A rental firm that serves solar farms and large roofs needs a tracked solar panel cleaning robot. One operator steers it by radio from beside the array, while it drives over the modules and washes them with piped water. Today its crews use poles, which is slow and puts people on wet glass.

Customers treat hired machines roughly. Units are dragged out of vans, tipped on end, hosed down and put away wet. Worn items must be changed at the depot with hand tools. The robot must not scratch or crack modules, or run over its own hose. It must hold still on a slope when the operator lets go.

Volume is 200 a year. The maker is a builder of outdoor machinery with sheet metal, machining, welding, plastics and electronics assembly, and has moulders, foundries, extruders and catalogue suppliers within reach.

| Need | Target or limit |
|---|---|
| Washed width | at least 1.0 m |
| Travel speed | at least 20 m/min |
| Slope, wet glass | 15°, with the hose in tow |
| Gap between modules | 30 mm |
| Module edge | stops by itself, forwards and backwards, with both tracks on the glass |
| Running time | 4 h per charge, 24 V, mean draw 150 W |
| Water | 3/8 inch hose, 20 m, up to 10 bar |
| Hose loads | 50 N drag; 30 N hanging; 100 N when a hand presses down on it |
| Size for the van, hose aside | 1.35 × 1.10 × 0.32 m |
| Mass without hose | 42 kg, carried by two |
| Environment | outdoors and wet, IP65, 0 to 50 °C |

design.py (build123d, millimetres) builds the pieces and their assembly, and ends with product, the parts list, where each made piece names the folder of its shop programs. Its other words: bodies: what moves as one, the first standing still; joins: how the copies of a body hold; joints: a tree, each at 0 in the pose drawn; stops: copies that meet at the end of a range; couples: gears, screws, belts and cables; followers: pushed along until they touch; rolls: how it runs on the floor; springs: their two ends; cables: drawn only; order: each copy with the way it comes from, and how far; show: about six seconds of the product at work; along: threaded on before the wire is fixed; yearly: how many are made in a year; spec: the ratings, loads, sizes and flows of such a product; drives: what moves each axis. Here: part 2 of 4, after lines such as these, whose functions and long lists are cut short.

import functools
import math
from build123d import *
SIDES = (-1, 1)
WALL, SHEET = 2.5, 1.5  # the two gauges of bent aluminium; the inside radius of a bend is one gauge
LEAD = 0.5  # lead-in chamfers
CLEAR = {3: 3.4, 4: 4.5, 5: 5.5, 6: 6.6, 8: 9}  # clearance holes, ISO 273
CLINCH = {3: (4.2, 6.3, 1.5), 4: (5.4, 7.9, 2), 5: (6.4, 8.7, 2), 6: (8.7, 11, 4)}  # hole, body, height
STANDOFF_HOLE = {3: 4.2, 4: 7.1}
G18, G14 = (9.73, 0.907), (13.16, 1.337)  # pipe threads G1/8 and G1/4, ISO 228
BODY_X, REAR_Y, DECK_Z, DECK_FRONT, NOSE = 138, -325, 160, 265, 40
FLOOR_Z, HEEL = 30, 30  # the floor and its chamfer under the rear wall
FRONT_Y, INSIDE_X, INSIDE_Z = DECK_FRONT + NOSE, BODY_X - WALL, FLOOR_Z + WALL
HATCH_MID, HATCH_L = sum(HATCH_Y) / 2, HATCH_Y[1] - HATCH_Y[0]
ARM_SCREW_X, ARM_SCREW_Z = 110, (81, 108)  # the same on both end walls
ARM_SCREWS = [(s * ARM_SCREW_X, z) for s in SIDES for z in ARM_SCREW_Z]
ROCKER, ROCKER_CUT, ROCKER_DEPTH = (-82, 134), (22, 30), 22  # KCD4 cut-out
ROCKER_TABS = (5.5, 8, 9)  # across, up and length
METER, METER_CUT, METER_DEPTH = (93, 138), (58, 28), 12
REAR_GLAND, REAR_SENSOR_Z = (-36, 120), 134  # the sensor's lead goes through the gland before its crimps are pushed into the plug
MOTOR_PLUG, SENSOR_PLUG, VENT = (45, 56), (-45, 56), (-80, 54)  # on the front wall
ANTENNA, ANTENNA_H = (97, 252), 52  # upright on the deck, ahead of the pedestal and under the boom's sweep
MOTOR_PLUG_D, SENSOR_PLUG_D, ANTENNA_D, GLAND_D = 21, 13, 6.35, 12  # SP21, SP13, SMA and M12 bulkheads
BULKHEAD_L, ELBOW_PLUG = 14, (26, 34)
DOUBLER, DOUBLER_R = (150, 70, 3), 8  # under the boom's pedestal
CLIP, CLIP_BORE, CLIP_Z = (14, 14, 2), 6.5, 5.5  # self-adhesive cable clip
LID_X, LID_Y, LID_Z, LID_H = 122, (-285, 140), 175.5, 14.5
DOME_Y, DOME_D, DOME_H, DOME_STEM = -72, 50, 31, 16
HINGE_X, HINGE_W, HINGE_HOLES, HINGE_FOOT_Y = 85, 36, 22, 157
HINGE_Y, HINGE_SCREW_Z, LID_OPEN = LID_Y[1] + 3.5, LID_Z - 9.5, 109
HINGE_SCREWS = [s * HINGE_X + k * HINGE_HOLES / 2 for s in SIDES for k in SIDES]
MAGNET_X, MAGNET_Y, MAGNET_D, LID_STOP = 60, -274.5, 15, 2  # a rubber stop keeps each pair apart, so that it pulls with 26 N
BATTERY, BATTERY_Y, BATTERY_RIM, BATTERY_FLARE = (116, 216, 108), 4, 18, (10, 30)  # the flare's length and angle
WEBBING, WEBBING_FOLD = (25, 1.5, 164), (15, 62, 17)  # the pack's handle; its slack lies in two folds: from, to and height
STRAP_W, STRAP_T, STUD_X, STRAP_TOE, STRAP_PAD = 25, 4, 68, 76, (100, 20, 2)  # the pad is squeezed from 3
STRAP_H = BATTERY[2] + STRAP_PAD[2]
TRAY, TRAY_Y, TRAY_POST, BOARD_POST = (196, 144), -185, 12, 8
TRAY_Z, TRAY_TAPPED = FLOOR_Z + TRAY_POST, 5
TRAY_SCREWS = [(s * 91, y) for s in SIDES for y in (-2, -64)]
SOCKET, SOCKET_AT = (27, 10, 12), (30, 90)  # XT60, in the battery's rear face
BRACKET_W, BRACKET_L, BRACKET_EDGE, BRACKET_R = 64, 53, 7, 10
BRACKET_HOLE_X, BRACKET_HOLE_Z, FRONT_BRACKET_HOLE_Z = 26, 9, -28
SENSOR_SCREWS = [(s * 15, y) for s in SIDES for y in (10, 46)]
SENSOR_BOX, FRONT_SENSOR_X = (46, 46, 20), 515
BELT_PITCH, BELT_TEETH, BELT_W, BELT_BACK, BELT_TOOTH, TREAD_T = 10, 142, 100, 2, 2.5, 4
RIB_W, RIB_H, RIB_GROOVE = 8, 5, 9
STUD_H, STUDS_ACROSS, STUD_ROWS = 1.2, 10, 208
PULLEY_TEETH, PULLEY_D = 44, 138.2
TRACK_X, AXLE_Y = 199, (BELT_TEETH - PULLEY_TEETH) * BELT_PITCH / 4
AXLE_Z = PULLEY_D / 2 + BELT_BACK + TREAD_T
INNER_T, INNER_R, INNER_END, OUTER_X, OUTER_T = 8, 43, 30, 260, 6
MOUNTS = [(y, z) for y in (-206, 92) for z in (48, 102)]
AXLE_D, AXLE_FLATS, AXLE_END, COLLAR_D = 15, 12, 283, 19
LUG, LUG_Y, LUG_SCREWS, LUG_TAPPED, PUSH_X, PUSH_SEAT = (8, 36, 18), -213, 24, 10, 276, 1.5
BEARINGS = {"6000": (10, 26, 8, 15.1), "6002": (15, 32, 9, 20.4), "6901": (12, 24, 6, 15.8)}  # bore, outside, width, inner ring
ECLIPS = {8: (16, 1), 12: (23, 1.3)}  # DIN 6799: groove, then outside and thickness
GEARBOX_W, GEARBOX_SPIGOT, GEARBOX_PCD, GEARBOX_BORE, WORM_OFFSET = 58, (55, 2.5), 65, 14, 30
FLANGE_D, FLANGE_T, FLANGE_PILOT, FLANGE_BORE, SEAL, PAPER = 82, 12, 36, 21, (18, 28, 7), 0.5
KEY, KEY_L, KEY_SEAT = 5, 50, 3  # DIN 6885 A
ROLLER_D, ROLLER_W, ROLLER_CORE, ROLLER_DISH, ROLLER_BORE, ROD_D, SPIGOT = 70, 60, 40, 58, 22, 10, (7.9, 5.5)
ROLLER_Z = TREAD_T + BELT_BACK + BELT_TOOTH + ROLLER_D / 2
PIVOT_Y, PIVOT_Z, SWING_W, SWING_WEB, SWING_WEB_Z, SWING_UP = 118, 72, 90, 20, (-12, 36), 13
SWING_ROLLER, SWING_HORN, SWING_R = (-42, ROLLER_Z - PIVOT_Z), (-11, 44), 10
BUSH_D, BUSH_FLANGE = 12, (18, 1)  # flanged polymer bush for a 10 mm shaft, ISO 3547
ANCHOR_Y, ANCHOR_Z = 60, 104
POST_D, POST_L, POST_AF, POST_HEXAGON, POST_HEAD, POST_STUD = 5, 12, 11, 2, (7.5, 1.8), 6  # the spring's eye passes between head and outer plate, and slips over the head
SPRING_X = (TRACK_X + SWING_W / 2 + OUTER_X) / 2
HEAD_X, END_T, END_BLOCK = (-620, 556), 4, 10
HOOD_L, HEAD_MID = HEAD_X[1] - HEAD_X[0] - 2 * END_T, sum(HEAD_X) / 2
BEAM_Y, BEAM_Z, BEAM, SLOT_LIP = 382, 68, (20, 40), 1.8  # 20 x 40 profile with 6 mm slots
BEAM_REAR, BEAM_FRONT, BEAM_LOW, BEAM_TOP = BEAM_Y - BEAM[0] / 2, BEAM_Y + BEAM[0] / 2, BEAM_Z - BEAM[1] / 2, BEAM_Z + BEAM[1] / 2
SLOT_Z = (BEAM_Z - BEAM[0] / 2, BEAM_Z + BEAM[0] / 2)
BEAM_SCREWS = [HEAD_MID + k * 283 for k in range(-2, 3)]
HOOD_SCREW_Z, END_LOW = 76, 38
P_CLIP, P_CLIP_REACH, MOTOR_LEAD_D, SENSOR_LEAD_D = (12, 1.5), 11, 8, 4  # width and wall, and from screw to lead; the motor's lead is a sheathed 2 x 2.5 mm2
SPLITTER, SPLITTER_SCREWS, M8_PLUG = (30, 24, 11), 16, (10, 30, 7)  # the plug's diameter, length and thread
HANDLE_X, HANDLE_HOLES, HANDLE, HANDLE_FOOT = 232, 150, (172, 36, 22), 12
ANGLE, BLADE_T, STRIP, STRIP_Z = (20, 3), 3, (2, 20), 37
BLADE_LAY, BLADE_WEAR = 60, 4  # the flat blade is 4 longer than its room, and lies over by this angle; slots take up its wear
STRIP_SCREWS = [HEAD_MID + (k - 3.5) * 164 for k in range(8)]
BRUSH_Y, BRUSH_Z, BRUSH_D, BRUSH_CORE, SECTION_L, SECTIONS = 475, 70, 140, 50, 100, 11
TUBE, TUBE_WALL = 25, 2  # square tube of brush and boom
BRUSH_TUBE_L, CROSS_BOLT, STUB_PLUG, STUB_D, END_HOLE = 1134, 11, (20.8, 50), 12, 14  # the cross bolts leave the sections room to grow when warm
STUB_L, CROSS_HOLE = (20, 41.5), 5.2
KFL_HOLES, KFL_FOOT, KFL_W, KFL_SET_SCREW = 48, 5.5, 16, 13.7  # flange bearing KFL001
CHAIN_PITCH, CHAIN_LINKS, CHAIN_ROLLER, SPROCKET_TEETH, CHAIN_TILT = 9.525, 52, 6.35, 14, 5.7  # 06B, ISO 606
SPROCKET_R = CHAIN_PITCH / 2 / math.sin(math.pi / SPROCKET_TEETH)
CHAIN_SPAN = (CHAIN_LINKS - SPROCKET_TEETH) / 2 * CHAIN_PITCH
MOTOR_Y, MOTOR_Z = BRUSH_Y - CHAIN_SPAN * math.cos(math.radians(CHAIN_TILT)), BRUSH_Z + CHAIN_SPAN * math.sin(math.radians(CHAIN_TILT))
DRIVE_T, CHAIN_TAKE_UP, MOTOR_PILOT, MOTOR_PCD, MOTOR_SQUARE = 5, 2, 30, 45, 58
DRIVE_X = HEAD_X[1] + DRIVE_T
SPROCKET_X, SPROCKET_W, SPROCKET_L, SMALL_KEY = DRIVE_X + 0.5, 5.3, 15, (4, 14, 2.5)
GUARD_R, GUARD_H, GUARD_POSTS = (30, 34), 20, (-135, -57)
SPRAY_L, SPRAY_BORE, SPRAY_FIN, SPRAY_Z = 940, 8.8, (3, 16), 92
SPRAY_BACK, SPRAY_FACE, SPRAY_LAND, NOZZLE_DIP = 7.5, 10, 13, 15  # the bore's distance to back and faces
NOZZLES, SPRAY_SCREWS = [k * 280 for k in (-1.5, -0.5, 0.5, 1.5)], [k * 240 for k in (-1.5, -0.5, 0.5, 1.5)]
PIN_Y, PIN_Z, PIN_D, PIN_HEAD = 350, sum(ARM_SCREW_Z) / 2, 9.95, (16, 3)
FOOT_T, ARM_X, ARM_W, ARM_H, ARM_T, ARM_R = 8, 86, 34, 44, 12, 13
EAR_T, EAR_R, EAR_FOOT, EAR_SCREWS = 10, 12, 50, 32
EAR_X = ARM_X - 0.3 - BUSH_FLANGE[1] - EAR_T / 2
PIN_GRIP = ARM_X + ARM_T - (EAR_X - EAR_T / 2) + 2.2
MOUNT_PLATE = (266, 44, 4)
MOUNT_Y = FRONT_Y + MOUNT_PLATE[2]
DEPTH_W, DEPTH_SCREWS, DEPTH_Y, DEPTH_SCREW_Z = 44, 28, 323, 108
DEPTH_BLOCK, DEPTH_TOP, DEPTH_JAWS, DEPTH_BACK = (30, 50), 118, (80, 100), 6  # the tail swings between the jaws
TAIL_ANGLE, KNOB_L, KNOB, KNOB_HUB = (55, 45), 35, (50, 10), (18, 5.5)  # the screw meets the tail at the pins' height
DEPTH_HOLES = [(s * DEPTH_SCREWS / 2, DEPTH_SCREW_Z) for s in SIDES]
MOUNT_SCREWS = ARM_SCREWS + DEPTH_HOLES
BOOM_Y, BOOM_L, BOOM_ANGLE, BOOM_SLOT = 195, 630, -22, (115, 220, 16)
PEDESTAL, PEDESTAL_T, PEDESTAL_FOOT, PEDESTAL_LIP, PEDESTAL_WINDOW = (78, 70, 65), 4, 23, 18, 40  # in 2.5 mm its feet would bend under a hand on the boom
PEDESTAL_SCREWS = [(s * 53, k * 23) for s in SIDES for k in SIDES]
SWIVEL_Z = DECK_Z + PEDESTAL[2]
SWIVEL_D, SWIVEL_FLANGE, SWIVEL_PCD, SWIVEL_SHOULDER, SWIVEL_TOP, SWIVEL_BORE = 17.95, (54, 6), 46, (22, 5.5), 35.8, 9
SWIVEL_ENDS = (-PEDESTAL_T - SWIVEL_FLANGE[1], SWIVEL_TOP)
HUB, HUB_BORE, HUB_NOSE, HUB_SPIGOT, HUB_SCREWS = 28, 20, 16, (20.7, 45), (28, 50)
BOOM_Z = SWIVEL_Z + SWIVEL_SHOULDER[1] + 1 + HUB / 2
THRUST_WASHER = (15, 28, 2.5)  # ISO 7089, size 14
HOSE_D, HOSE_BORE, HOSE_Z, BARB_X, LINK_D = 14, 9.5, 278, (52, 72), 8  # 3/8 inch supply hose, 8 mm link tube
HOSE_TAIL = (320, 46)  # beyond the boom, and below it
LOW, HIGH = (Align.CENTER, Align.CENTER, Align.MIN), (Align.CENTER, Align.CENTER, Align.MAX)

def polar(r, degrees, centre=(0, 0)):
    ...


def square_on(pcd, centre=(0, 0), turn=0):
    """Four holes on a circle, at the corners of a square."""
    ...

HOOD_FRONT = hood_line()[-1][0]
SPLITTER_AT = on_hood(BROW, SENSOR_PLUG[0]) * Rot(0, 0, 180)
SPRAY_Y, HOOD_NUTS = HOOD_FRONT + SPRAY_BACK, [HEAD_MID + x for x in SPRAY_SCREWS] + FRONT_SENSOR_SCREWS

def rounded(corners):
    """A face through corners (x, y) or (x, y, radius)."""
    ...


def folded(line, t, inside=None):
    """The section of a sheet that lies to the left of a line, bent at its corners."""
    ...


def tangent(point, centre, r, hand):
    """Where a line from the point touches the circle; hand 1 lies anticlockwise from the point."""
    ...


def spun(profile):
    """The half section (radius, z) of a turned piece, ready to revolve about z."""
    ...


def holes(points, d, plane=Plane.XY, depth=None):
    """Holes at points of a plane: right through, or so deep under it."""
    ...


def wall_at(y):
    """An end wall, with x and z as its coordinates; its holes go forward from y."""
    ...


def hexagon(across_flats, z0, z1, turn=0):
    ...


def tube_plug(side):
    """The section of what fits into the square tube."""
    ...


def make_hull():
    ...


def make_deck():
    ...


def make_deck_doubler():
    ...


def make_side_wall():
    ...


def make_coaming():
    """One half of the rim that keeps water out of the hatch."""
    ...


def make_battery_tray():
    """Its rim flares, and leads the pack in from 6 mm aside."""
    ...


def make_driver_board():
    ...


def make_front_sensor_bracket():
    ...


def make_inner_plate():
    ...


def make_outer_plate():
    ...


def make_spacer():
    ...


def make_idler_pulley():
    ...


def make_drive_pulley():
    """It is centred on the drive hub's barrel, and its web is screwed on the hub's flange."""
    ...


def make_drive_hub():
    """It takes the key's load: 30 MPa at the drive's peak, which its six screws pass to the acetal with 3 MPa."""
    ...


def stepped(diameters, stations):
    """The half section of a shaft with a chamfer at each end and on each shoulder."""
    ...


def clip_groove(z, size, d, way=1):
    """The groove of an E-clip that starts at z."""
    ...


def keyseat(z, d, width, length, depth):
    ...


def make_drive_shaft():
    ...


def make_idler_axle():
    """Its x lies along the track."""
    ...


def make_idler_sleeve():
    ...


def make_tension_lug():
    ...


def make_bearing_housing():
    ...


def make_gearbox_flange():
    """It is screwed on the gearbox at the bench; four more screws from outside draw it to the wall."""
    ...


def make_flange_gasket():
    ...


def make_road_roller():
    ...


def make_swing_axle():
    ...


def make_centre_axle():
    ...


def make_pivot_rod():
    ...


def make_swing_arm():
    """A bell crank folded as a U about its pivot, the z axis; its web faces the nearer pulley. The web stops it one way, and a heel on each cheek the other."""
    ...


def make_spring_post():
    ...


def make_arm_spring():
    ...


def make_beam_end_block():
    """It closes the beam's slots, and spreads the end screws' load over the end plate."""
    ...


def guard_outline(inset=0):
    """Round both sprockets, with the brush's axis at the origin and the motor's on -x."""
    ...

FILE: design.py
def make_guard_cover():
    with BuildPart() as cover:
        extrude(guard_outline(), amount=SHEET)
        holes([(u, 0) for u in GUARD_POSTS], CLEAR[5])
    return cover.part


def stock_angle(y, z, t, length):
    """A length of angle with its corner on the x axis."""
    with BuildPart() as angle:
        extrude(Plane.YZ * rounded([(0, 0), (y, 0), (y, t), (t, t), (t, z), (0, z)]), amount=length / 2, both=True)
    return angle.part


def make_squeegee_angle():
    """Its y leg hangs down, and its z leg lies under the beam."""
    leg, t = ANGLE
    with BuildPart() as angle:
        add(stock_angle(leg, leg, t, HOOD_L))
        holes([(x - HEAD_MID, BEAM[0] / 2) for x in BEAM_SCREWS], CLEAR[5], Plane.XZ)
        holes([(x - HEAD_MID, BEAM_LOW - STRIP_Z) for x in STRIP_SCREWS], CLEAR[4])
    return angle.part


def make_squeegee_blade():
    """A flat strip, drawn as the glass bends it aft under the clamping strip; y is up and z aft."""
    root = STRIP_Z - STRIP[1] / 2
    r = root / math.sin(math.radians(BLADE_LAY))
    with BuildPart() as blade:
        with Locations((0, root, 0)):
            Box(HOOD_L, STRIP[1], BLADE_T, align=(Align.CENTER, Align.MIN, Align.MIN))
        revolve(blade.faces().sort_by(Axis.Y)[0], Axis((0, root, r), (-1, 0, 0)), BLADE_LAY)
        with BuildSketch():
            with Locations([(x - HEAD_MID, STRIP_Z + BLADE_WEAR / 2) for x in STRIP_SCREWS]):
                SlotCenterToCenter(BLADE_WEAR, CLEAR[4], rotation=90)
        extrude(amount=BLADE_T, mode=Mode.SUBTRACT)
    return blade.part


def make_squeegee_strip():
    with BuildPart() as strip:
        Box(HOOD_L, STRIP[1], STRIP[0], align=LOW)
        holes([(x - HEAD_MID, 0) for x in STRIP_SCREWS], CLEAR[4])
    return strip.part


def square_tube(x0, x1):
    with BuildSketch(Plane.YZ.offset(x0), mode=Mode.PRIVATE) as section:
        Rectangle(TUBE, TUBE)
        Rectangle(TUBE - 2 * TUBE_WALL, TUBE - 2 * TUBE_WALL, mode=Mode.SUBTRACT)
    return Solid.extrude(section.sketch.face(), (x1 - x0, 0, 0))


def make_brush_tube():
    with BuildPart() as tube:
        add(square_tube(-BRUSH_TUBE_L / 2, BRUSH_TUBE_L / 2))
        holes([(s * (BRUSH_TUBE_L / 2 - CROSS_BOLT), 0) for s in SIDES], CROSS_HOLE)
    return tube.part


def journal_profile(length):
    r = STUB_D / 2 - 0.01
    return [(0, length), (r - LEAD, length), (r, length - LEAD), (r, 0), (0, 0)]


def stub(length):
    """A square plug, bonded in the brush tube and clamped by a cross bolt; z = 0 is the tube's end."""
    with BuildPart() as shaft:
        extrude(tube_plug(STUB_PLUG[0]), amount=-STUB_PLUG[1])
        chamfer(shaft.edges().group_by(Axis.Z)[0], LEAD)
        revolve(spun(journal_profile(length)))
        holes([(0, -CROSS_BOLT)], CROSS_HOLE, Plane.XZ)
    return shaft.part


def make_free_stub():
    return stub(STUB_L[0])


STUB_KEY = SPROCKET_X + SPROCKET_L / 2 - 0.5 - HEAD_MID - BRUSH_TUBE_L / 2


def make_driven_stub():
    with BuildPart() as shaft:
        add(stub(STUB_L[1]))
        add(keyseat(STUB_KEY, STUB_D, *SMALL_KEY), mode=Mode.SUBTRACT)
    return shaft.part


NOZZLE_SEAT, NOZZLE_WAY = polar(SPRAY_FACE, -NOZZLE_DIP), (0, *polar(1, -NOZZLE_DIP))
SPRAY_TAPPED = (9, 7)  # for the plugs, and for inlet and nozzles


def spray_section():
    back, (t, fin) = -SPRAY_BACK, SPRAY_FIN
    low, high = (polar(k * SPRAY_LAND / 2, 90 - NOZZLE_DIP, NOZZLE_SEAT) for k in SIDES)
    return [(back, back - fin, 0.5), (back + t, back - fin, 0.5), (back + t, back, 0.5), (0, back), (*low, 0.5), (*high, 0.5), (SPRAY_BACK, SPRAY_FACE, 0.5), (back, SPRAY_FACE, 0.5)]


def make_spray_bar():
    """An extruded water rail with a fin for its screws, and a face that aims the nozzles ahead of the brush."""
    with BuildPart() as bar:
        extrude(Plane.YZ * rounded(spray_section()), amount=SPRAY_L / 2, both=True)
        holes([(0, 0)], SPRAY_BORE, Plane.YZ)
        for s in SIDES:
            holes([(0, 0)], G18[0], Plane((s * SPRAY_L / 2, 0, 0), z_dir=(s, 0, 0)), SPRAY_TAPPED[0])
        for places, face in (([-HEAD_MID], Plane.XY.offset(SPRAY_FACE)), (NOZZLES, Plane((0, *NOZZLE_SEAT), x_dir=(1, 0, 0), z_dir=NOZZLE_WAY))):
            holes([(x, 0) for x in places], SPRAY_BORE, face, SPRAY_FACE)
            holes([(x, 0) for x in places], G18[0], face, SPRAY_TAPPED[1])
        holes([(x, HOOD_SCREW_Z - SPRAY_Z) for x in SPRAY_SCREWS], CLEAR[4], Plane.XZ)
    return bar.part


def make_mount_plate():
    """It spreads the head's weight over the front wall."""
    with BuildPart() as plate:
        with BuildSketch():
            with Locations((0, PIN_Z)):
                RectangleRounded(*MOUNT_PLATE[:2], 4)
        extrude(amount=MOUNT_PLATE[2])
        holes(MOUNT_SCREWS, CLEAR[6] + 0.4)
    return plate.part


def ear_outline(corners, r):
    """An eye of radius r about the origin on a foot with these corners, anticlockwise."""
    ends = tangent(corners[-1], (0, 0), r, 1), tangent(corners[0], (0, 0), r, -1)
    with BuildSketch(mode=Mode.PRIVATE) as outline:
        add(rounded([*corners, *ends]))
        Circle(r)
    return outline.sketch


ARM_BACK, EAR_BACK = MOUNT_Y - PIN_Y, BEAM_REAR - PIN_Y


def arm_outline():
    face, y = ARM_BACK + FOOT_T, ARM_H / 2
    return ear_outline([(face, y), (ARM_BACK, y), (ARM_BACK, -y), (face, -y)], ARM_R)


def lug_outline():
    return ear_outline([(EAR_BACK - FOOT_T, BEAM_LOW - PIN_Z), (EAR_BACK, BEAM_LOW - PIN_Z), (EAR_BACK, BEAM_TOP - PIN_Z)], EAR_R)


def make_head_arm():
    """The pin's axis is z, and x points forward."""
    with BuildPart() as arm:
        extrude(arm_outline(), amount=ARM_W)
        with Locations((ARM_BACK + FOOT_T, 0, ARM_T)):
            Box(2 * ARM_H, 2 * ARM_H, ARM_W, align=(Align.MIN, Align.CENTER, Align.MIN), mode=Mode.SUBTRACT)
        holes([(0, 0)], 10)
        holes([(z - PIN_Z, ARM_SCREW_X - ARM_X) for z in ARM_SCREW_Z], CLEAR[6], Plane.YZ)
    return arm.part


def make_head_lug():
    """The pin's axis is z, and x points forward."""
    with BuildPart() as lug:
        extrude(lug_outline(), amount=EAR_FOOT / 2, both=True)
        with Locations([(EAR_BACK - FOOT_T, 0, k * (EAR_T + EAR_FOOT) / 2) for k in SIDES]):
            Box(2 * EAR_FOOT, 3 * EAR_FOOT, EAR_FOOT, align=(Align.MAX, Align.CENTER, Align.CENTER), mode=Mode.SUBTRACT)
        holes([(0, 0)], BUSH_D)
        holes([(z - PIN_Z, k * EAR_SCREWS / 2) for z in SLOT_Z for k in SIDES], CLEAR[5], Plane.YZ)
    return lug.part


HEAD_PIN = ((PIN_D, PIN_HEAD[0]), (-PIN_GRIP - 4, 0, PIN_HEAD[1]))


def make_head_pin():
    with BuildPart() as pin:
        revolve(spun(stepped(*HEAD_PIN)))
        clip_groove(-PIN_GRIP, 8, ROD_D, -1)
    return pin.part


def make_depth_bracket():
    """Its jaws stop the tail both ways; the screw, run right down, clamps the tail on the lower one for carrying. z = 0 is its top."""
    (deep, high), (lower, upper) = DEPTH_BLOCK, DEPTH_JAWS
    with BuildPart() as bracket:
        Box(DEPTH_W, deep, high, align=(Align.CENTER, Align.MIN, Align.MAX))
        with Locations((0, DEPTH_BACK, upper - DEPTH_TOP)):
            Box(DEPTH_W, deep, upper - lower, align=(Align.CENTER, Align.MIN, Align.MAX), mode=Mode.SUBTRACT)
        holes([(0, DEPTH_Y - MOUNT_Y)], 8, depth=DEPTH_TOP - upper)
        holes([(x, z - DEPTH_TOP) for x, z in DEPTH_HOLES], CLEAR[6], Plane.XZ)
    return bracket.part


def make_depth_tail():
    with BuildPart() as tail:
        add(stock_angle(*TAIL_ANGLE, FOOT_T, DEPTH_W))
        holes([(s * DEPTH_SCREWS / 2, PIN_Z - z) for s in SIDES for z in SLOT_Z], CLEAR[5], Plane.XZ)
    return tail.part


# ---------------------------------------------------------------- Boom

def make_pedestal():
    (width, depth, height), t = PEDESTAL, PEDESTAL_T
    x, y, toe, notch = width / 2, depth / 2, width / 2 + PEDESTAL_FOOT, 2 * t + 1
    with BuildPart() as pedestal:
        hat = folded([(toe, t), (x, t), (x, height), (-x, height), (-x, t), (-toe, t)], t)
        extrude(Plane.XZ * hat, amount=y, both=True)
        with Locations([(0, k * y, height) for k in SIDES]):
            Box(width, 2 * notch, 2 * t, align=HIGH, mode=Mode.SUBTRACT)
        lips = folded([(y, height - PEDESTAL_LIP), (y, height), (-y, height), (-y, height - PEDESTAL_LIP)], t)
        extrude(Plane.YZ * lips, amount=x - notch - 1, both=True)
        holes([(0, height / 2)], PEDESTAL_WINDOW, Plane.YZ)
        holes([(0, 0)], SWIVEL_SHOULDER[0] + 0.5)
        holes(square_on(SWIVEL_PCD), CLEAR[4] + 0.3)
        holes(PEDESTAL_SCREWS, CLEAR[5] + 0.5)
    return pedestal.part


SWIVEL_POST = ((SWIVEL_FLANGE[0], SWIVEL_SHOULDER[0], SWIVEL_D), (SWIVEL_ENDS[0], -PEDESTAL_T, SWIVEL_SHOULDER[1], SWIVEL_ENDS[1]))
PORT_DEPTH = 10


def make_swivel_post():
    """The boom turns on it, and the water runs through it; its flange lies under the pedestal's top."""
    with BuildPart() as post:
        revolve(spun(stepped(*SWIVEL_POST)))
        Hole(SWIVEL_BORE / 2)
        for z, k in zip(SWIVEL_ENDS, SIDES):
            holes([(0, 0)], G14[0], Plane((0, 0, z), z_dir=(0, 0, k)), PORT_DEPTH)
        holes(square_on(SWIVEL_PCD), 4)
    return post.part


HUB_TAPPED = 10


def make_boom_hub():
    with BuildPart() as hub:
        with Locations(((HUB_NOSE - HUB / 2) / 2, 0, 0)):
            Box(HUB_NOSE + HUB / 2, HUB, HUB)
        extrude(Plane.YZ.offset(HUB_NOSE) * tube_plug(HUB_SPIGOT[0]), amount=HUB_SPIGOT[1])
        Hole(HUB_BORE / 2)
        holes([(x, 0) for x in HUB_SCREWS], 4, Plane((0, 0, -HUB_SPIGOT[0] / 2), x_dir=(1, 0, 0), z_dir=(0, 0, -1)), HUB_TAPPED)
    return hub.part


def make_boom():
    start, end, width = BOOM_SLOT
    with BuildPart() as boom:
        add(square_tube(HUB_NOSE, BOOM_L))
        with BuildSketch():
            with Locations(((start + end) / 2, 0)):
                SlotOverall(end - start, width)
        extrude(amount=TUBE, mode=Mode.SUBTRACT)
        holes([(x, 0) for x in HUB_SCREWS], CLEAR[4], depth=TUBE)
    return boom.part


# ---------------------------------------------------------------- Standard parts

def screw(d, length, head, socket):
    """A socket screw; head is the half section of its head, from the shank up."""
    with BuildPart() as part:
        tip = min(0.12 * d, 0.6)
        revolve(spun([(0, -length), (d / 2 - tip, -length), (d / 2, tip - length), (d / 2, 0), *head, (0, head[-1][1])]))
        add(hexagon(socket, 0.45 * head[-1][1], head[-1][1]), mode=Mode.SUBTRACT)
    return part.part


@functools.cache
def button(d, length):
    """ISO 7380"""
    r, k, socket = {3: 2.85, 4: 3.8, 5: 4.75, 6: 5.25}[d], 0.55 * d, {3: 2, 4: 2.5, 5: 3, 6: 4}[d]
    return screw(d, length, [(r, 0), (r, 0.15 * k), (0.8 * r, 0.62 * k, r), (0.48 * r, k)], socket)


@functools.cache
def cap(d, length):
    """ISO 4762"""
    r = {4: 3.5, 5: 4.25, 6: 5}[d]
    return screw(d, length, [(r, 0), (r, 0.9 * d), (0.9 * r, d)], d - 1)


def set_screw(d, length):
    """ISO 4026"""
    with BuildPart() as part:
        revolve(spun([(0, -length), (0.38 * d, -length), (d / 2, 0.12 * d - length), (d / 2, 0), (0, 0)]))
        add(hexagon(d / 2, -0.45 * d, 0), mode=Mode.SUBTRACT)
    return part.part


def hex_bolt(d, length):
    """ISO 4017"""
    with BuildPart() as bolt:
        add(hexagon({6: 10}[d], 0, 4))
        Cylinder(d / 2, length, align=HIGH)
    return bolt.part


@functools.cache
def nut(d, across_flats, height, collar=0):
    with BuildPart() as part:
        add(hexagon(across_flats, 0, height))
        if collar:
            Cylinder(0.46 * across_flats, height + collar, align=LOW)
        Hole(d / 2)
    return part.part


@functools.cache
def ring(bore, outside, height):
    with BuildPart() as part:
        Cylinder(outside / 2, height, align=LOW)
        if bore:
            Hole(bore / 2)
    return part.part


@functools.cache
def clinch_nut(d):
    shank, body, height = CLINCH[d]
    with BuildPart() as part:
        revolve(spun([(d / 2, -0.9), (shank / 2, -0.9), (shank / 2, 0), (body / 2, 0), (body / 2, height), (d / 2, height)]))
    return part.part


def wing_nut():
    """DIN 315, M5"""
    with BuildPart() as part:
        Cone(5, 4, 6.5, align=LOW)
        extrude(Plane.XZ * rounded([(-4, 2), (4, 2), (12.5, 11.5), (8.5, 13), (3, 6.5), (-3, 6.5), (-8.5, 13), (-12.5, 11.5)]), amount=1, both=True)
        Hole(2.5)
    return part.part


@functools.cache
def e_clip(size):
    """DIN 6799, open toward +x"""
    outside, t = ECLIPS[size]
    with BuildPart() as clip:
        with BuildSketch():
            Circle(outside / 2)
            Circle(size / 2, mode=Mode.SUBTRACT)
            Rectangle(outside, 0.85 * size, align=(Align.MIN, Align.CENTER), mode=Mode.SUBTRACT)
        extrude(amount=t)
    return clip.part


def inner_ring(name):
    bore, _, width, land = BEARINGS[name]
    return ring(bore, land, width)


def outer_ring(name):
    _, outside, width, land = BEARINGS[name]
    return ring(land + 0.1, outside, width)


@functools.cache
def bush(bore, outside, length, flange):
    """A flanged polymer bush, ISO 3547; its flange stands on z = 0."""
    with BuildPart() as part:
        revolve(spun([(bore / 2, 1 - length), (outside / 2, 1 - length), (outside / 2, 0), (flange / 2, 0), (flange / 2, 1), (bore / 2, 1)]))
    return part.part


def key(width, length):
    """DIN 6885 A, standing on x = 0 and lying along z."""
    with BuildPart() as part:
        with BuildSketch(Plane.YZ):
            SlotOverall(length, width, rotation=90)
        extrude(amount=width)
    return part.part


def slot_nut():
    """An M5 sliding nut for a 6 mm slot; z = 0 is the profile's face."""
    half = [(2.9, -0.6), (2.9, -SLOT_LIP), (5, -SLOT_LIP), (5, -3.6), (3, -5.6)]
    with BuildPart() as part:
        extrude(Plane.YZ * rounded(half + [(-y, z) for y, z in half[::-1]]), amount=6, both=True)
        Hole(2.5)
    return part.part


def lip_seal():
    """DIN 3760 A; its lip points to z = 0, the side of the water."""
    bore, outside, width = SEAL
    with BuildPart() as seal:
        revolve(spun([(outside / 2, 0), (outside / 2, width), (bore / 2 + 1, width), (bore / 2, 2), (bore / 2 + 1.5, 0.5), (bore / 2 + 2, width - 2),
                      (outside / 2 - 1.5, width - 2), (outside / 2 - 1.5, 0)]))
    return seal.part


def gland():
    with BuildPart() as part:
        revolve(spun([(0, -8), (6, -8), (6, 5.5), (8.3, 5.5), (8.3, 16), (6, 22), (0, 22)]))
        add(hexagon(15, 0, 3.5))
        Hole(2.5)
    return part.part


def bulkhead(thread, length, outside, bore=0):
    """A round fitting whose thread goes through a wall toward -z; outside is the half section of what stays outside."""
    with BuildPart() as part:
        revolve(spun([(bore / 2, -length), (thread / 2, -length), (thread / 2, 0), *outside, (bore / 2, outside[-1][1])]))
    return part.part


# ---------------------------------------------------------------- Bought units

def round_track(distance):
    """A place on the belt, so far along its pitch line from the top of the idler; its z points outward."""
    pitch_r = PULLEY_TEETH * BELT_PITCH / math.tau
    run, rest = divmod(distance + 1e-6, BELT_TEETH * BELT_PITCH / 2)
    return Rot(180 * run, 0, 0) * Pos(0, min(rest - AXLE_Y, AXLE_Y), 0) * Rot(-math.degrees(max(rest - 2 * AXLE_Y, 0) / pitch_r), 0, 0)


def loop(inside, outside):
    with BuildSketch(Plane.YZ, mode=Mode.PRIVATE) as band:
        SlotCenterToCenter(2 * AXLE_Y, 2 * outside)
        SlotCenterToCenter(2 * AXLE_Y, 2 * inside, mode=Mode.SUBTRACT)
    return band.sketch


def make_belt():
    r = PULLEY_D / 2
    tooth = rounded([(-2.8, r + 0.4), (-1.75, r - BELT_TOOTH), (1.75, r - BELT_TOOTH), (2.8, r + 0.4)])
    with BuildPart() as belt:
        extrude(loop(r, r + BELT_BACK), amount=BELT_W / 2, both=True)
        with Locations([round_track(k * BELT_PITCH) for k in range(BELT_TEETH)]):
            add(Solid.extrude((Plane.YZ.offset(-BELT_W / 2) * tooth).face(), (BELT_W, 0, 0)))
        extrude(loop(r - RIB_H, r + 1), amount=RIB_W / 2, both=True)
    return belt.part


def make_tread():
    """The belt's rubber backing, with its pattern of diamonds."""
    land, across, length = AXLE_Z - STUD_H, BELT_W / STUDS_ACROSS, BELT_TEETH * BELT_PITCH
    half = (0.4 * across, 0.8 * length / STUD_ROWS)
    diamond = Pos(0, 0, land - 0.5) * rounded([(half[0], 0), (0, half[1]), (-half[0], 0), (0, -half[1])])
    with BuildPart() as tread:
        extrude(loop(AXLE_Z - TREAD_T, land), amount=BELT_W / 2, both=True)
        with Locations([round_track((row + 0.5) * length / STUD_ROWS) * Pos((k - (STUDS_ACROSS - 1 - row % 2) / 2) * across, 0, 0)
                        for row in range(STUD_ROWS) for k in range(STUDS_ACROSS - row % 2)]):
            add(Solid.extrude(diamond.face(), (0, 0, STUD_H + 0.5)))
    return tread.part


GEARBOX_HUB, WORM_WHEEL, TRACK_MOTOR_L = GEARBOX_W + 2 * GEARBOX_SPIGOT[1], (46, 14), 198


def make_track_gearmotor():
    """A worm gearbox about the z axis, with its motor above it and pointing to -x."""
    worm = Plane((0, WORM_OFFSET, 0), x_dir=(0, 1, 0), z_dir=(-1, 0, 0))
    with BuildPart() as unit:
        extrude(rounded([(-40, -40, 6), (40, -40, 6), (40, 57, 12), (-40, 57, 6)]), amount=GEARBOX_W / 2 - 6, both=True)
        Cylinder(37.5, GEARBOX_W)
        Cylinder(GEARBOX_SPIGOT[0] / 2, GEARBOX_HUB)
        revolve(worm * spun([(0, 38), (21, 38), (21, 49), (39, 49), (39, 62), (31.5, 62), (31.5, TRACK_MOTOR_L - 8), (28, TRACK_MOTOR_L), (0, TRACK_MOTOR_L)]),
                Axis(worm.origin, worm.z_dir))
        Hole(12.55)
        Cylinder(WORM_WHEEL[0] / 2 + 0.5, WORM_WHEEL[1] + 0.2, mode=Mode.SUBTRACT)
        for k in SIDES:
            holes(square_on(GEARBOX_PCD), 6, Plane((0, 0, k * GEARBOX_W / 2), x_dir=(1, 0, 0), z_dir=(0, 0, k)), 13)
    return unit.part


def make_gearbox_output():
    with BuildPart() as hub:
        Cylinder(12.5, GEARBOX_HUB)
        Cylinder(WORM_WHEEL[0] / 2, WORM_WHEEL[1])
        Hole(GEARBOX_BORE / 2)
        Box(GEARBOX_BORE / 2 + KEY - KEY_SEAT + 0.3, KEY, GEARBOX_HUB, align=(Align.MIN, Align.CENTER, Align.CENTER), mode=Mode.SUBTRACT)
    return hub.part


MOTOR_L = 164


def make_brush_gearmotor():
    """A planetary gearhead and its motor; z = 0 is the mounting face."""
    with BuildPart() as unit:
        revolve(spun([(0, 3), (MOTOR_PILOT / 2, 3), (MOTOR_PILOT / 2, 0), (28, 0), (28, -60), (26.5, -60), (26.5, 6 - MOTOR_L), (31, 6 - MOTOR_L),
                      (31, 1 - MOTOR_L), (29, -MOTOR_L), (0, -MOTOR_L)]))
        with BuildSketch(Plane.XY, Plane.XY.offset(-58)):
            RectangleRounded(MOTOR_SQUARE, MOTOR_SQUARE, 6)
        extrude(amount=-14)
        with Locations([(*p, -72) for p in square_on(56)]):
            Cylinder(2, MOTOR_L - 76, align=HIGH)  # tie rods
        with Locations((10, 16, -MOTOR_L)):
            Cylinder(6, 12, align=HIGH)  # cable gland
        holes([(0, 0)], STUB_D + 0.2, Plane.XY.offset(3), 23)
        holes(square_on(MOTOR_PCD), 5, depth=10)
    return unit.part


def make_brush_motor_shaft():
    with BuildPart() as shaft:
        with Locations((0, 0, -20)):
            Cylinder(STUB_D / 2 - 0.01, SPROCKET_X + SPROCKET_L - HEAD_X[1] + 20, align=LOW)
        add(keyseat(SPROCKET_X + SPROCKET_L / 2 - 0.5 - HEAD_X[1], STUB_D, *SMALL_KEY), mode=Mode.SUBTRACT)
    return shaft.part


SET_SCREW_Z = 4.5


def make_sprocket():
    seat = CHAIN_ROLLER / 2 + 0.06
    with BuildPart() as wheel:
        with BuildSketch(Plane.XY.offset(SPROCKET_L - SPROCKET_W)):
            Circle(SPROCKET_R + 1.8)
            with PolarLocations(SPROCKET_R, SPROCKET_TEETH, start_angle=90):
                Circle(seat, mode=Mode.SUBTRACT)
                Polygon(polar(seat, -115), polar(6, -25, polar(seat, -115)), polar(6, 25, polar(seat, 115)), polar(seat, 115), align=None, mode=Mode.SUBTRACT)
        extrude(amount=SPROCKET_W)
        Cylinder(15, SPROCKET_L, align=LOW)
        Hole(STUB_D / 2)
        Box(STUB_D / 2 + 1.8, SMALL_KEY[0], SPROCKET_L, align=(Align.MIN, Align.CENTER, Align.MIN), mode=Mode.SUBTRACT)
        holes([(0, 0)], 5, Plane((0, 15, SET_SCREW_Z), z_dir=(0, 1, 0)), 15)
    return wheel.part


def make_chain():
    """Round the brush's sprocket at the origin and the motor's on -x."""
    straight, wrap = (CHAIN_LINKS - SPROCKET_TEETH) // 2, SPROCKET_TEETH // 2
    half = [(k * CHAIN_PITCH - CHAIN_SPAN, -SPROCKET_R) for k in range(straight)] + [polar(SPROCKET_R, -90 + k * 180 / wrap) for k in range(wrap)]
    pins = half + [(-CHAIN_SPAN - x, -y) for x, y in half]
    links = [Location(((a[0] + b[0]) / 2, (a[1] + b[1]) / 2), math.degrees(math.atan2(b[1] - a[1], b[0] - a[0]))) for a, b in zip(pins, pins[1:] + pins[:1])]
    with BuildPart() as chain:
        with Locations(pins):
            Cylinder(CHAIN_ROLLER / 2, 5.8)
            Cylinder(1.64, 12.5)
        for inner, z in ((0, 2.9), (1, 4.3)):
            with BuildSketch(Plane.XY.offset(z), Plane.XY.offset(-z - 1.2)):
                with Locations(links[inner::2]):
                    SlotCenterToCenter(CHAIN_PITCH, 8.2)
            extrude(amount=1.2)
    return chain.part


def make_flange_bearing():
    with BuildPart() as housing:
        with BuildSketch():
            Circle(19)
            Polygon((-26, -6.8), (-8, -17), (8, -17), (26, -6.8), (26, 6.8), (8, 17), (-8, 17), (-26, 6.8))
            with GridLocations(KFL_HOLES, 0, 2, 1):
                Circle(7.5)
        extrude(amount=KFL_FOOT)
        Cylinder(17.5, 11.5, align=LOW)
        Hole(9.55)
        holes([(k * KFL_HOLES / 2, 0) for k in SIDES], 7)
    return housing.part


def make_flange_bearing_ring():
    with BuildPart() as collar:
        add(ring(STUB_D, 19, KFL_W - 1).moved(Pos(0, 0, 1)))
        holes([(0, 0)], 4, Plane((0, 9.5, KFL_SET_SCREW), z_dir=(0, 1, 0)), 9.5)
    return collar.part


def make_brush_section():
    """A tufted sleeve for a 25 mm square tube, with 24 helical rows."""
    # each tuft of soft bristles is one straight cone at its free length
    rows, tufts = 24, 6
    pitch = SECTION_L / tufts
    with BuildPart() as section:
        Cylinder(BRUSH_CORE / 2, SECTION_L)
        with Locations([Rot(0, 0, (row + k / tufts) * 360 / rows) * Pos(BRUSH_CORE / 2 - 1, 0, (k - 2.5) * (pitch - 0.8) + (row % 2 - 0.5) * 5) * Rot(0, 90, 0)
                        for row in range(rows) for k in range(tufts)]):
            Cone(2.5, 7, (BRUSH_D - BRUSH_CORE) / 2 + 0.65, align=LOW)
        Box(TUBE + 0.3, TUBE + 0.3, SECTION_L, mode=Mode.SUBTRACT)
    return section.part


def make_handle():
    """A nylon bridge handle; its feet stand on y = 0 and its grip lies toward -y."""
    length, depth, height = HANDLE
    x = length / 2
    with BuildPart() as handle:
        extrude(rounded([(-x, 0), (2 - x, -depth, 22), (x - 2, -depth, 22), (x, 0), (x - 24, 0), (x - 28, 13 - depth, 9), (28 - x, 13 - depth, 9), (24 - x, 0)]),
                amount=height / 2, both=True)
        fillet([e for e in handle.edges() if abs(e.center().Z) > height / 2 - 0.1 and e.center().Y < -1], 3)
        feet = [(k * HANDLE_HOLES / 2, 0) for k in SIDES]
        holes(feet, CLEAR[5], Plane.XZ)
        holes(feet, 11, wall_at(-depth), depth - HANDLE_FOOT)
    return handle.part

def make_hinge_foot():
    """The fixed leaf of a cranked torque hinge about the x axis, with its pin."""
    drop, reach = DECK_Z - LID_Z, HINGE_FOOT_Y - HINGE_Y + 5
    with BuildPart() as leaf:
        extrude(Plane.YZ * rounded([(3.3, 0), (3.3, drop), (reach, drop), (reach, drop + SHEET), (4.8, drop + SHEET), (4.8, 0)]), amount=HINGE_W / 2, both=True)
        with Locations([(k * HINGE_W * 3 / 8, 0, 0) for k in SIDES]):
            Cylinder(3, HINGE_W / 4, rotation=(0, 90, 0))
            Box(HINGE_W / 4, 4, 2, align=(Align.CENTER, Align.MIN, Align.MAX))
        Cylinder(1.5, HINGE_W, rotation=(0, 90, 0))
        holes([(k * HINGE_HOLES / 2, HINGE_FOOT_Y - HINGE_Y) for k in SIDES], CLEAR[3])
        holes([(k * HINGE_HOLES / 2, HINGE_SCREW_Z - LID_Z) for k in SIDES], 7, Plane.XZ)  # the way in for the other leaf's screws
    return leaf.part


def make_hinge_leaf():
    back = LID_Y[1] - HINGE_Y
    with BuildPart() as leaf:
        with Locations((0, back, -3)):
            Box(HINGE_W, SHEET, LID_H - 4, align=(Align.CENTER, Align.MIN, Align.MAX))
        extrude(Plane.YZ * rounded([(back, -4), (back + SHEET, -4), (0, 0), (-2, 0), (back, -3)]), amount=HINGE_W / 4 - 0.1, both=True)
        Cylinder(3, HINGE_W / 2 - 0.2, rotation=(0, 90, 0))
        holes([(0, 0)], 3, Plane.YZ)
        holes([(k * HINGE_HOLES / 2, HINGE_SCREW_Z - LID_Z) for k in SIDES], CLEAR[3], Plane.XZ)
    return leaf.part


def make_dome():
    r = DOME_D / 2
    with BuildPart() as lamp:
        add(bulkhead(DOME_STEM, 10, [(r - 1, 0), (r - 1, 3), (r, 3), (r, DOME_H, r - 0.5)]))
    return lamp.part


def panel_unit(cut, depth, rim, proud):
    """A unit that snaps into a cut-out of the rear wall; its face looks along z."""
    with BuildPart() as unit:
        with BuildSketch():
            RectangleRounded(cut[0] + 2 * rim, cut[1] + 2 * rim, 2)
        extrude(amount=proud)
        Box(cut[0] - 0.3, cut[1] - 0.3, depth, align=HIGH)
        for s in SIDES:
            x = s * cut[0] / 2
            extrude(Plane.XZ * rounded([(x - s, -WALL), (x + 0.5 * s, -WALL), (x - 0.15 * s, -WALL - 6), (x - s, -WALL - 6)]), amount=5, both=True)
    return unit.part


def make_switch_body():
    with BuildPart() as body:
        add(panel_unit(ROCKER_CUT, ROCKER_DEPTH, 3.5, 6))
        with Locations((0, 0, 6)):
            Box(19.2, 26.2, 3, align=HIGH, mode=Mode.SUBTRACT)
        with Locations([(s * ROCKER_TABS[0], k * ROCKER_TABS[1], -ROCKER_DEPTH) for s in SIDES for k in SIDES]):
            Box(6.3, 0.8, ROCKER_TABS[2], align=HIGH)
    return body.part


def make_switch_rocker():
    with BuildPart() as rocker:
        extrude(Plane.YZ * rounded([(-13, 3), (13, 3), (13, 7, 1), (0, 7.5, 20), (-13, 12, 1)]), amount=9.5, both=True)
    return rocker.part


def make_battery_meter():
    with BuildPart() as meter:
        add(panel_unit(METER_CUT, METER_DEPTH, 2, 2))
        with Locations((-5, 0, 2)):
            Box(42, 21, 0.5, align=HIGH, mode=Mode.SUBTRACT)
        with Locations([(24, k * 6.5, 2) for k in SIDES]):
            Cylinder(3.5, 1.5, align=LOW)
    return meter.part


def make_edge_sensor():
    """It hangs under its bracket and looks down."""
    width, length, height = SENSOR_BOX
    with BuildPart() as sensor:
        with BuildSketch():
            with Locations((0, BRACKET_L - 1 - length / 2)):
                RectangleRounded(width, length, 5)
        extrude(amount=-height)
        with Locations([(s * 11, 30, -height) for s in SIDES]):
            Cylinder(8, 3, align=HIGH)
        holes(SENSOR_SCREWS, 3, depth=7)
    return sensor.part


def make_battery():
    with BuildPart() as pack:
        Box(*BATTERY, align=LOW)
        fillet(pack.edges().filter_by(Axis.Z), 6)
        with Locations((SOCKET_AT[0], -BATTERY[1] / 2, SOCKET_AT[1])):
            Box(*SOCKET)
        with Locations((0, 0, BATTERY[2])):
            Box(WEBBING[0], WEBBING[2], WEBBING[1], align=HIGH, mode=Mode.SUBTRACT)  # the handle's bed
    return pack.part


def make_battery_handle():
    """Webbing over the pack's balance point, fast at its ends; with the strap off, its two folds pull up into one loop."""
    (width, t, length), (start, end, height) = WEBBING, WEBBING_FOLD
    half = [(start, 0), (start + height, height), (end - height, height), (end, 0), (length / 2, 0)]
    with BuildPart() as handle:
        extrude(Plane.YZ * folded([(-y, z) for y, z in half[::-1]] + half, t, 8), amount=width / 2, both=True)
    return handle.part


def make_tray_standoff():
    """Closed at the hull's skin."""
    with BuildPart() as standoff:  # its head, which is pressed flush into the sheet and clinches it, is left off
        Cylinder(STANDOFF_HOLE[4] / 2, TRAY_POST, align=LOW)
        holes([(0, 0)], 4, Plane.XY.offset(TRAY_POST), TRAY_TAPPED + 2)
    return standoff.part


def make_lid_stop():
    with BuildPart() as stop:
        Cone(0.42 * MAGNET_D, MAGNET_D / 2, LID_STOP, align=HIGH)
    return stop.part


def footed(body, foot, screws):
    """A small unit on a foot 2 thick."""
    with BuildPart() as unit:
        Box(*body, align=LOW)
        with Locations((*foot[2:], 0)):
            Box(*foot[:2], 2, align=LOW)
        holes(screws, CLEAR[4] + 0.3)
    return unit.part


def elbow_plug(d):
    """A socket with its elbow plug, whose lead leaves along y."""
    r = d / 2
    with BuildPart() as plug:
        add(bulkhead(d, BULKHEAD_L, [(r + 3.5, 0), (r + 3.5, 15), (r, 15), (r, ELBOW_PLUG[0] + r, r / 2)]))
        with Locations(Pos(0, 0, ELBOW_PLUG[0]) * Rot(-90, 0, 0)):
            Cylinder(0.8 * r, ELBOW_PLUG[1], align=LOW)
    return plug.part


PILLAR_TAPPED = 10


def make_cable_clip():
    """The cable lies along x."""
    with BuildPart() as clip:
        Box(*CLIP, align=LOW)
        Box(5, CLIP_BORE + 2, CLIP_Z, align=LOW)
        with Locations(Pos(0, 0, CLIP_Z) * Rot(0, 90, 0)):
            Cylinder(CLIP_BORE / 2 + 1.2, 5)
            Cylinder(CLIP_BORE / 2, 5, mode=Mode.SUBTRACT)
    return clip.part


def lead_height(d):
    return d / 2 + P_CLIP[1]


@functools.cache
def p_clip(d):
    """A rubber-lined clip with its screw at the origin; the lead lies along x."""
    width, wall = P_CLIP
    with BuildPart() as clip:
        extrude(rounded([(-width / 2, P_CLIP_REACH), (-width / 2, -width / 2, 4), (width / 2, -width / 2, 4), (width / 2, P_CLIP_REACH)]), amount=wall)
        with Locations(Pos(0, P_CLIP_REACH, lead_height(d)) * Rot(0, 90, 0)):
            Cylinder(lead_height(d), width)
            Cylinder(d / 2, width, mode=Mode.SUBTRACT)
        holes([(0, 0)], CLEAR[4])
    return clip.part


SPLITTER_SOCKETS = [Plane((s * SPLITTER[0] / 2, P_CLIP_REACH, SPLITTER[2] / 2), z_dir=(s, 0, 0)) for s in SIDES]


def make_splitter():
    """The end of the head's sensor lead: a tee with a socket for each sensor, in line with the clips."""
    with BuildPart() as tee:
        with BuildSketch():
            with Locations((0, P_CLIP_REACH / 2)):
                RectangleRounded(*SPLITTER[:2], 1.5)
        extrude(amount=SPLITTER[2])
        for socket in SPLITTER_SOCKETS:
            holes([(0, 0)], 8, socket, M8_PLUG[2] + 1)
        holes([(s * SPLITTER_SCREWS / 2, 0) for s in SIDES], CLEAR[4])
    return tee.part


def pillar(length, stud):
    """A hexagon spacer M5 with a stud under it and a thread on top."""
    with BuildPart() as part:
        add(hexagon(8, 0, length))
        Cylinder(2.5, stud, align=HIGH)
        holes([(0, 0)], 5, Plane.XY.offset(length), PILLAR_TAPPED)
    return part.part


def make_antenna():
    return bulkhead(ANTENNA_D, 9, [(4.5, 0), (4.5, 14), (3.5, ANTENNA_H, 2.5)])


def make_depth_screw():
    r, under = KNOB[0] / 2, KNOB_L + KNOB_HUB[1]
    top = under + KNOB[1]
    with BuildPart() as knob:
        revolve(spun([(0, 0), (4, 0, 2), (4, KNOB_L), (KNOB_HUB[0] / 2, KNOB_L), (KNOB_HUB[0] / 2, under), (r, under, 2), (r, top, 3), (0, top)]))
        with PolarLocations(r + 4, 7):
            Cylinder(8.5, top, align=LOW, mode=Mode.SUBTRACT)
    return knob.part


def pipe_fitting(thread, length, across_flats, height, rest=(), bore=0):
    """A hexagon on a pipe thread that points to -z; rest is the half section beyond the hexagon."""
    with BuildPart() as fitting:
        add(hexagon(across_flats, 0, height))
        Cylinder(thread[0] / 2, length, align=HIGH)
        if rest:
            revolve(spun([(0, height), *rest, (0, rest[-1][1])]))
        if bore:
            Hole(bore / 2)
    return fitting.part


def make_nozzle():
    with BuildPart() as nozzle:
        add(pipe_fitting(G18, 6, 11, 7, [(5, 7), (5, 15)], 1.8))
        holes([(0, 0)], 6, Plane.XY.offset(11), 15)
        with Locations((0, 0, 15)):
            Box(12, 1.4, 1.4, rotation=(45, 0, 0), mode=Mode.SUBTRACT)  # the vee that spreads the fan
    return nozzle.part


ELBOW_Z = 16


def make_outlet_elbow():
    with BuildPart() as elbow:
        add(pipe_fitting(G14, 8, 17, 6, [(8, 6), (8, ELBOW_Z + 8, 5)]))
        with Locations(Pos(0, 0, ELBOW_Z) * Rot(0, 90, 0)):
            Cylinder(6.8, 26, align=LOW)
            Cylinder(LINK_D / 2 - 1, 26, align=LOW, mode=Mode.SUBTRACT)
        holes([(0, 0)], 8.5, Plane.XY.offset(ELBOW_Z + 4), ELBOW_Z + 12)
    return elbow.part


UNION_Z = HOSE_Z - SWIVEL_Z - SWIVEL_ENDS[1] - THRUST_WASHER[2]
SPOUT_D, HOSE_NUT = 16, (47, 22, 5.5)  # the spout's thread; where its nut starts, the nut's length and thread


def make_union_stem():
    """The fixed part of the rotary elbow."""
    with BuildPart() as stem:
        add(pipe_fitting(G14, 10, 19, 3.5, [(6, 3.5), (6, 6.5), (7.5, 6.5), (7.5, 9)], 8))
    return stem.part


def make_union_body():
    """The turning part of the rotary elbow, with its union nut and barb along x."""
    barb = Plane((0, 0, UNION_Z), x_dir=(0, 1, 0), z_dir=(1, 0, 0))
    with BuildPart() as body:
        with Locations((0, 0, UNION_Z)):
            Box(20, 20, 2 * (UNION_Z - 3.7))
        chamfer(body.edges(), 1)
        revolve(barb * spun([(0, 9), (SPOUT_D / 2, 9), (SPOUT_D / 2, BARB_X[0]), (HOSE_BORE / 2, BARB_X[0]), (HOSE_BORE / 2, BARB_X[1]), (0, BARB_X[1])]), Axis(barb.origin, barb.z_dir))
        add(barb * hexagon(19, 26, 46))
        revolve(spun([(0, 0), (6.03, 0), (6.03, 6.45), (7.53, 6.45), (7.53, 9.05), (0, 9.05)]), mode=Mode.SUBTRACT)
        holes([(0, 0)], 8, Plane.XY.offset(UNION_Z + 4), UNION_Z)
        holes([(0, 0)], 7.5, barb.offset(BARB_X[1]), BARB_X[1])
    return body.part


def make_supply_hose():
    """From the barb through the slot and along the boom; the rest of its 20 m trails behind."""
    rise, sag = HOSE_Z - BOOM_Z, -3.4
    with BuildPart() as hose:
        with BuildLine() as way:
            Line((BARB_X[0], 0, rise), (BARB_X[1], 0, rise))
            Bezier((BARB_X[1], 0, rise), (125, 0, rise), (190, 0, sag), (260, 0, sag))
            Line((260, 0, sag), (BOOM_L, 0, sag))
            Bezier((BOOM_L, 0, sag), (BOOM_L + 60, 0, sag), (BOOM_L + 130, 0, -HOSE_TAIL[1]), (BOOM_L + HOSE_TAIL[0], 0, -HOSE_TAIL[1]))
        with BuildSketch(Plane((BARB_X[0], 0, rise), z_dir=(1, 0, 0))):
            Circle(HOSE_D / 2)
            Circle(HOSE_BORE / 2, mode=Mode.SUBTRACT)
        sweep(path=way.line)
    return hose.part


def make_hose_nut():
    """It screws on the union's spout, and clamps the hose on the barb."""
    with BuildPart() as clamp:
        add(hexagon(22, 0, HOSE_NUT[1], 30))
        Hole(HOSE_D / 2)
        holes([(0, 0)], SPOUT_D, Plane((0, 0, 0), z_dir=(0, 0, -1), x_dir=(1, 0, 0)), HOSE_NUT[2])
    return clamp.part


# ---------------------------------------------------------------- Places

UP, DOWN, FORE, AFT, RIGHT, LEFT = (0, 0, 1), (0, 0, -1), (0, 1, 0), (0, -1, 0), (1, 0, 0), (-1, 0, 0)


def aim(point, z, x=None):
    """A place whose z axis points along z."""
    return Location(Plane(point, z_dir=z, x_dir=x))


def upright(x, y=0, z=0):
    """For flat pieces that stand along the robot: their x is forward and their y up."""
    return aim((x, y, z), RIGHT, FORE)


def outward(s, x, y, z):
    """On side s, x from the middle, looking outward."""
    return aim((s * x, y, z), (s, 0, 0), FORE)


def plate_at(s, x, thickness):
    return upright(x if s > 0 else -x - thickness)


def rear_wall(x, z, inside=False):
    return aim((x, REAR_Y + WALL * inside, z), FORE if inside else AFT, RIGHT)


def front_wall(x, z, inside=False):
    return aim((x, FRONT_Y - WALL * inside, z), AFT if inside else FORE, RIGHT)


def on_tray(x, y, z):
    return Location((x, TRAY_Y + y, z))


def drive(s, x):
    return outward(s, x, AXLE_Y, AXLE_Z) * CLOCK


def both_ends(place, z):
    """Two places, z either side of a middle, looking away from it."""
    return [place * Rot(90 - 90 * k, 0, 0) * Pos(0, 0, z) for k in SIDES]


def spring_ends(s, k):
    """Where a spring's eyes bear, behind the anchor post and behind the horn's post."""
    a, b = Vector(s * SPRING_X, k * ANCHOR_Y, ANCHOR_Z), Vector(s * SPRING_X, k * (PIVOT_Y + SWING_HORN[0]), PIVOT_Z + SWING_HORN[1])
    way = (b - a).normalized() * POST_D / 2
    return a - way, b + way


def on_brush(x, s=1):
    return aim((x, BRUSH_Y, BRUSH_Z), (s, 0, 0), FORE) * Rot(0, 0, -s * CHAIN_TILT)


def on_motor(x):
    return upright(x, MOTOR_Y, MOTOR_Z) * Rot(0, 0, -CHAIN_TILT)


def on_boom(z, x=0):
    return Location((0, BOOM_Y, z), (0, 0, BOOM_ANGLE)) * Pos(x, 0, 0)


CLOCK = Rot(0, 0, 180 / PULLEY_TEETH)  # a tooth gap faces the belt's tooth
CORNERS = [(s, k) for s in SIDES for k in SIDES]  # left rear, left front, right rear, right front
SWINGS = [aim((s * TRACK_X, k * PIVOT_Y, PIVOT_Z), (k, 0, 0), (0, k, 0)) for s, k in CORNERS]
ROLLERS = [arm * Pos(*SWING_ROLLER) for arm in SWINGS] + [outward(s, TRACK_X, 0, ROLLER_Z) for s in SIDES]
FRONT_SENSOR_Z, SENSOR_HOLES_Z = HOOD_SCREW_Z - FRONT_BRACKET_HOLE_Z, (BRACKET_HOLE_Z, FRONT_BRACKET_HOLE_Z, FRONT_BRACKET_HOLE_Z)
SENSORS = [Location((0, REAR_Y, REAR_SENSOR_Z), (0, 0, 180))] + [Location((HEAD_MID + s * FRONT_SENSOR_X, HOOD_FRONT, FRONT_SENSOR_Z)) for s in SIDES]
BEAM_FACE = [(s * EAR_X + k * EAR_SCREWS / 2, z) for z in SLOT_Z for s in SIDES for k in SIDES] + [(s * DEPTH_SCREWS / 2, z) for z in SLOT_Z for s in SIDES]
TUBE_END = [HEAD_MID + s * BRUSH_TUBE_L / 2 for s in SIDES]
END_INSIDE = (HEAD_X[0] + END_T, HEAD_X[1] - END_T)
OUTSIDE_X, COVER_X = OUTER_X + OUTER_T, DRIVE_X + GUARD_H + SHEET
PUSH_L, PULL_L = 40, 35
PUSH_TIP = -AXLE_Y + AXLE_D / 2 - PUSH_SEAT
BATTERY_TOP, STRAP_Z, INLET_H = INSIDE_Z + SHEET + BATTERY[2], INSIDE_Z + SHEET + STRAP_H, 22
JETS = [Pos(HEAD_MID + x, SPRAY_Y, SPRAY_Z) * aim((0, *NOZZLE_SEAT), NOZZLE_WAY, RIGHT) for x in NOZZLES]
LANE_X, LANE_Y = 102, (-70, 90)  # the looms run forward beside the battery and under the motors
LAMP_WALL, LAMP_LID = [(-170, 146), (70, 146)], [(45, 95), (45, -15)]  # the lamp's lead: y and z on the left wall, x and y under the lid
CLIPS = [*[aim((s * LANE_X, y, INSIDE_Z), UP, FORE) for s in SIDES for y in LANE_Y], *[aim((-INSIDE_X, *p), RIGHT, FORE) for p in LAMP_WALL],
         *[aim((*p, LID_Z - SHEET), DOWN, way) for p, way in zip(LAMP_LID, (RIGHT, FORE))]]
SENSOR_PLUGS = [SPLITTER_AT * Location(socket) for socket in SPLITTER_SOCKETS[::-1]]  # left, right

if __name__ == "__main__":
    side_wall, coaming, inner_plate, outer_plate = make_side_wall(), make_coaming(), make_inner_plate(), make_outer_plate()
    driver_board, front_bracket, edge_sensor = make_driver_board(), make_front_sensor_bracket(), make_edge_sensor()
    hinge_foot, hinge_leaf, wing = make_hinge_foot(), make_hinge_leaf(), wing_nut()
    track_gearmotor, gearbox_output, gearbox_flange, seal = make_track_gearmotor(), make_gearbox_output(), make_gearbox_flange(), lip_seal()
    drive_shaft, drive_key, drive_pulley, housing = make_drive_shaft(), key(KEY, KEY_L), make_drive_pulley(), make_bearing_housing()
    idler_axle, idler_pulley, idler_sleeve, tension_lug = make_idler_axle(), make_idler_pulley(), make_idler_sleeve(), make_tension_lug()
    spacer, push_screw, belt, tread = make_spacer(), hex_bolt(6, PUSH_L), make_belt(), make_tread()
    swing_arm, pivot_rod, swing_axle, centre_axle = make_swing_arm(), make_pivot_rod(), make_swing_axle(), make_centre_axle()
    road_roller, spring_post, arm_spring = make_road_roller(), make_spring_post(), make_arm_spring()
    end_block, t_nut, handle, brush_section = make_beam_end_block(), slot_nut(), make_handle(), make_brush_section()
    flange_bearing, flange_ring, sprocket, small_key = make_flange_bearing(), make_flange_bearing_ring(), make_sprocket(), key(*SMALL_KEY[:2])
    head_arm, head_lug, head_pin, nozzle = make_head_arm(), make_head_lug(), make_head_pin(), make_nozzle()
    end_plug, guard_post, battery_post = screw(G18[0], 7, [(7, 0), (7, 3)], 5), pillar(GUARD_H, 5), pillar(STRAP_H, 10)
    flange_gasket, cable_clip, drive_hub, tray_standoff, lid_stop = make_flange_gasket(), make_cable_clip(), make_drive_hub(), make_tray_standoff(), make_lid_stop()
    sensor_plug = bulkhead(8, M8_PLUG[2], [(M8_PLUG[0] / 2, 0), (M8_PLUG[0] / 2, 0.7 * M8_PLUG[1]), (3, M8_PLUG[1])])

    assembly = Compound(children=[
        Location((0, 0, 0)) * make_hull(),  # Hull-1
        Location((0, 0, 0)) * make_deck(),  # Deck-1
        Location((0, BOOM_Y, DECK_Z - WALL - DOUBLER[2])) * make_deck_doubler(),  # Deck doubler-1
        *[plate_at(s, INSIDE_X, WALL) * side_wall for s in SIDES],  # Side wall
        *[Location((0, HATCH_MID, DECK_Z), (0, 0, turn)) * coaming for turn in (0, 180)],  # Coaming
        Location((0, BATTERY_Y, INSIDE_Z)) * make_battery_tray(),  # Battery tray-1
        *[rear_wall(*p, True) * clinch_nut(6) for p in ARM_SCREWS],  # Clinch nut M6
        *[front_wall(*p, True) * clinch_nut(6) for p in MOUNT_SCREWS],  # Clinch nut M6
        *[aim((s * INSIDE_X, *p), (-s, 0, 0)) * clinch_nut(6) for s in SIDES for p in MOUNTS],  # Clinch nut M6
        *[aim((x, BOOM_Y + y, DECK_Z - WALL - DOUBLER[2]), DOWN) * clinch_nut(5) for x, y in PEDESTAL_SCREWS],  # Clinch nut M5
        *[rear_wall(s * BRACKET_HOLE_X, REAR_SENSOR_Z + BRACKET_HOLE_Z, True) * clinch_nut(4) for s in SIDES],  # Clinch nut M4
        *[aim((x, HINGE_FOOT_Y, DECK_Z - WALL), DOWN) * clinch_nut(3) for x in HINGE_SCREWS],  # Clinch nut M3
        *[on_tray(*p, FLOOR_Z) * tray_standoff for p in TRAY_SCREWS],  # Tray standoff
        *[Location((s * STUD_X, BATTERY_Y, FLOOR_Z)) * ring(0, 5, 12) for s in SIDES],  # Strap stud
        *[rear_wall(*p) * button(6, 8) for p in ARM_SCREWS],  # Blanking screw
        rear_wall(*ROCKER) * make_switch_body(),  # Main switch-1
        rear_wall(*ROCKER) * make_switch_rocker(),  # Main switch rocker-1
        rear_wall(*METER) * make_battery_meter(),  # Battery meter-1
        rear_wall(*REAR_GLAND) * gland(),  # Cable gland-1
        front_wall(*VENT) * bulkhead(GLAND_D, 8, [(8.5, 0), (8.5, 7, 2)]),  # Vent plug-1
        *[place * nut(GLAND_D, 15, 4) for place in (rear_wall(*REAR_GLAND, True), front_wall(*VENT, True))],  # Gland nut
        front_wall(*MOTOR_PLUG) * Rot(0, 0, 180) * elbow_plug(MOTOR_PLUG_D),  # Head plug-1
        front_wall(*MOTOR_PLUG, True) * nut(MOTOR_PLUG_D, 25, 4),  # Head plug nut-1
        front_wall(*SENSOR_PLUG) * Rot(0, 0, 180) * elbow_plug(SENSOR_PLUG_D),  # Sensor plug-1
        front_wall(*SENSOR_PLUG, True) * nut(SENSOR_PLUG_D, 17, 4),  # Sensor plug nut-1
        Location((*ANTENNA, DECK_Z)) * make_antenna(),  # Antenna-1
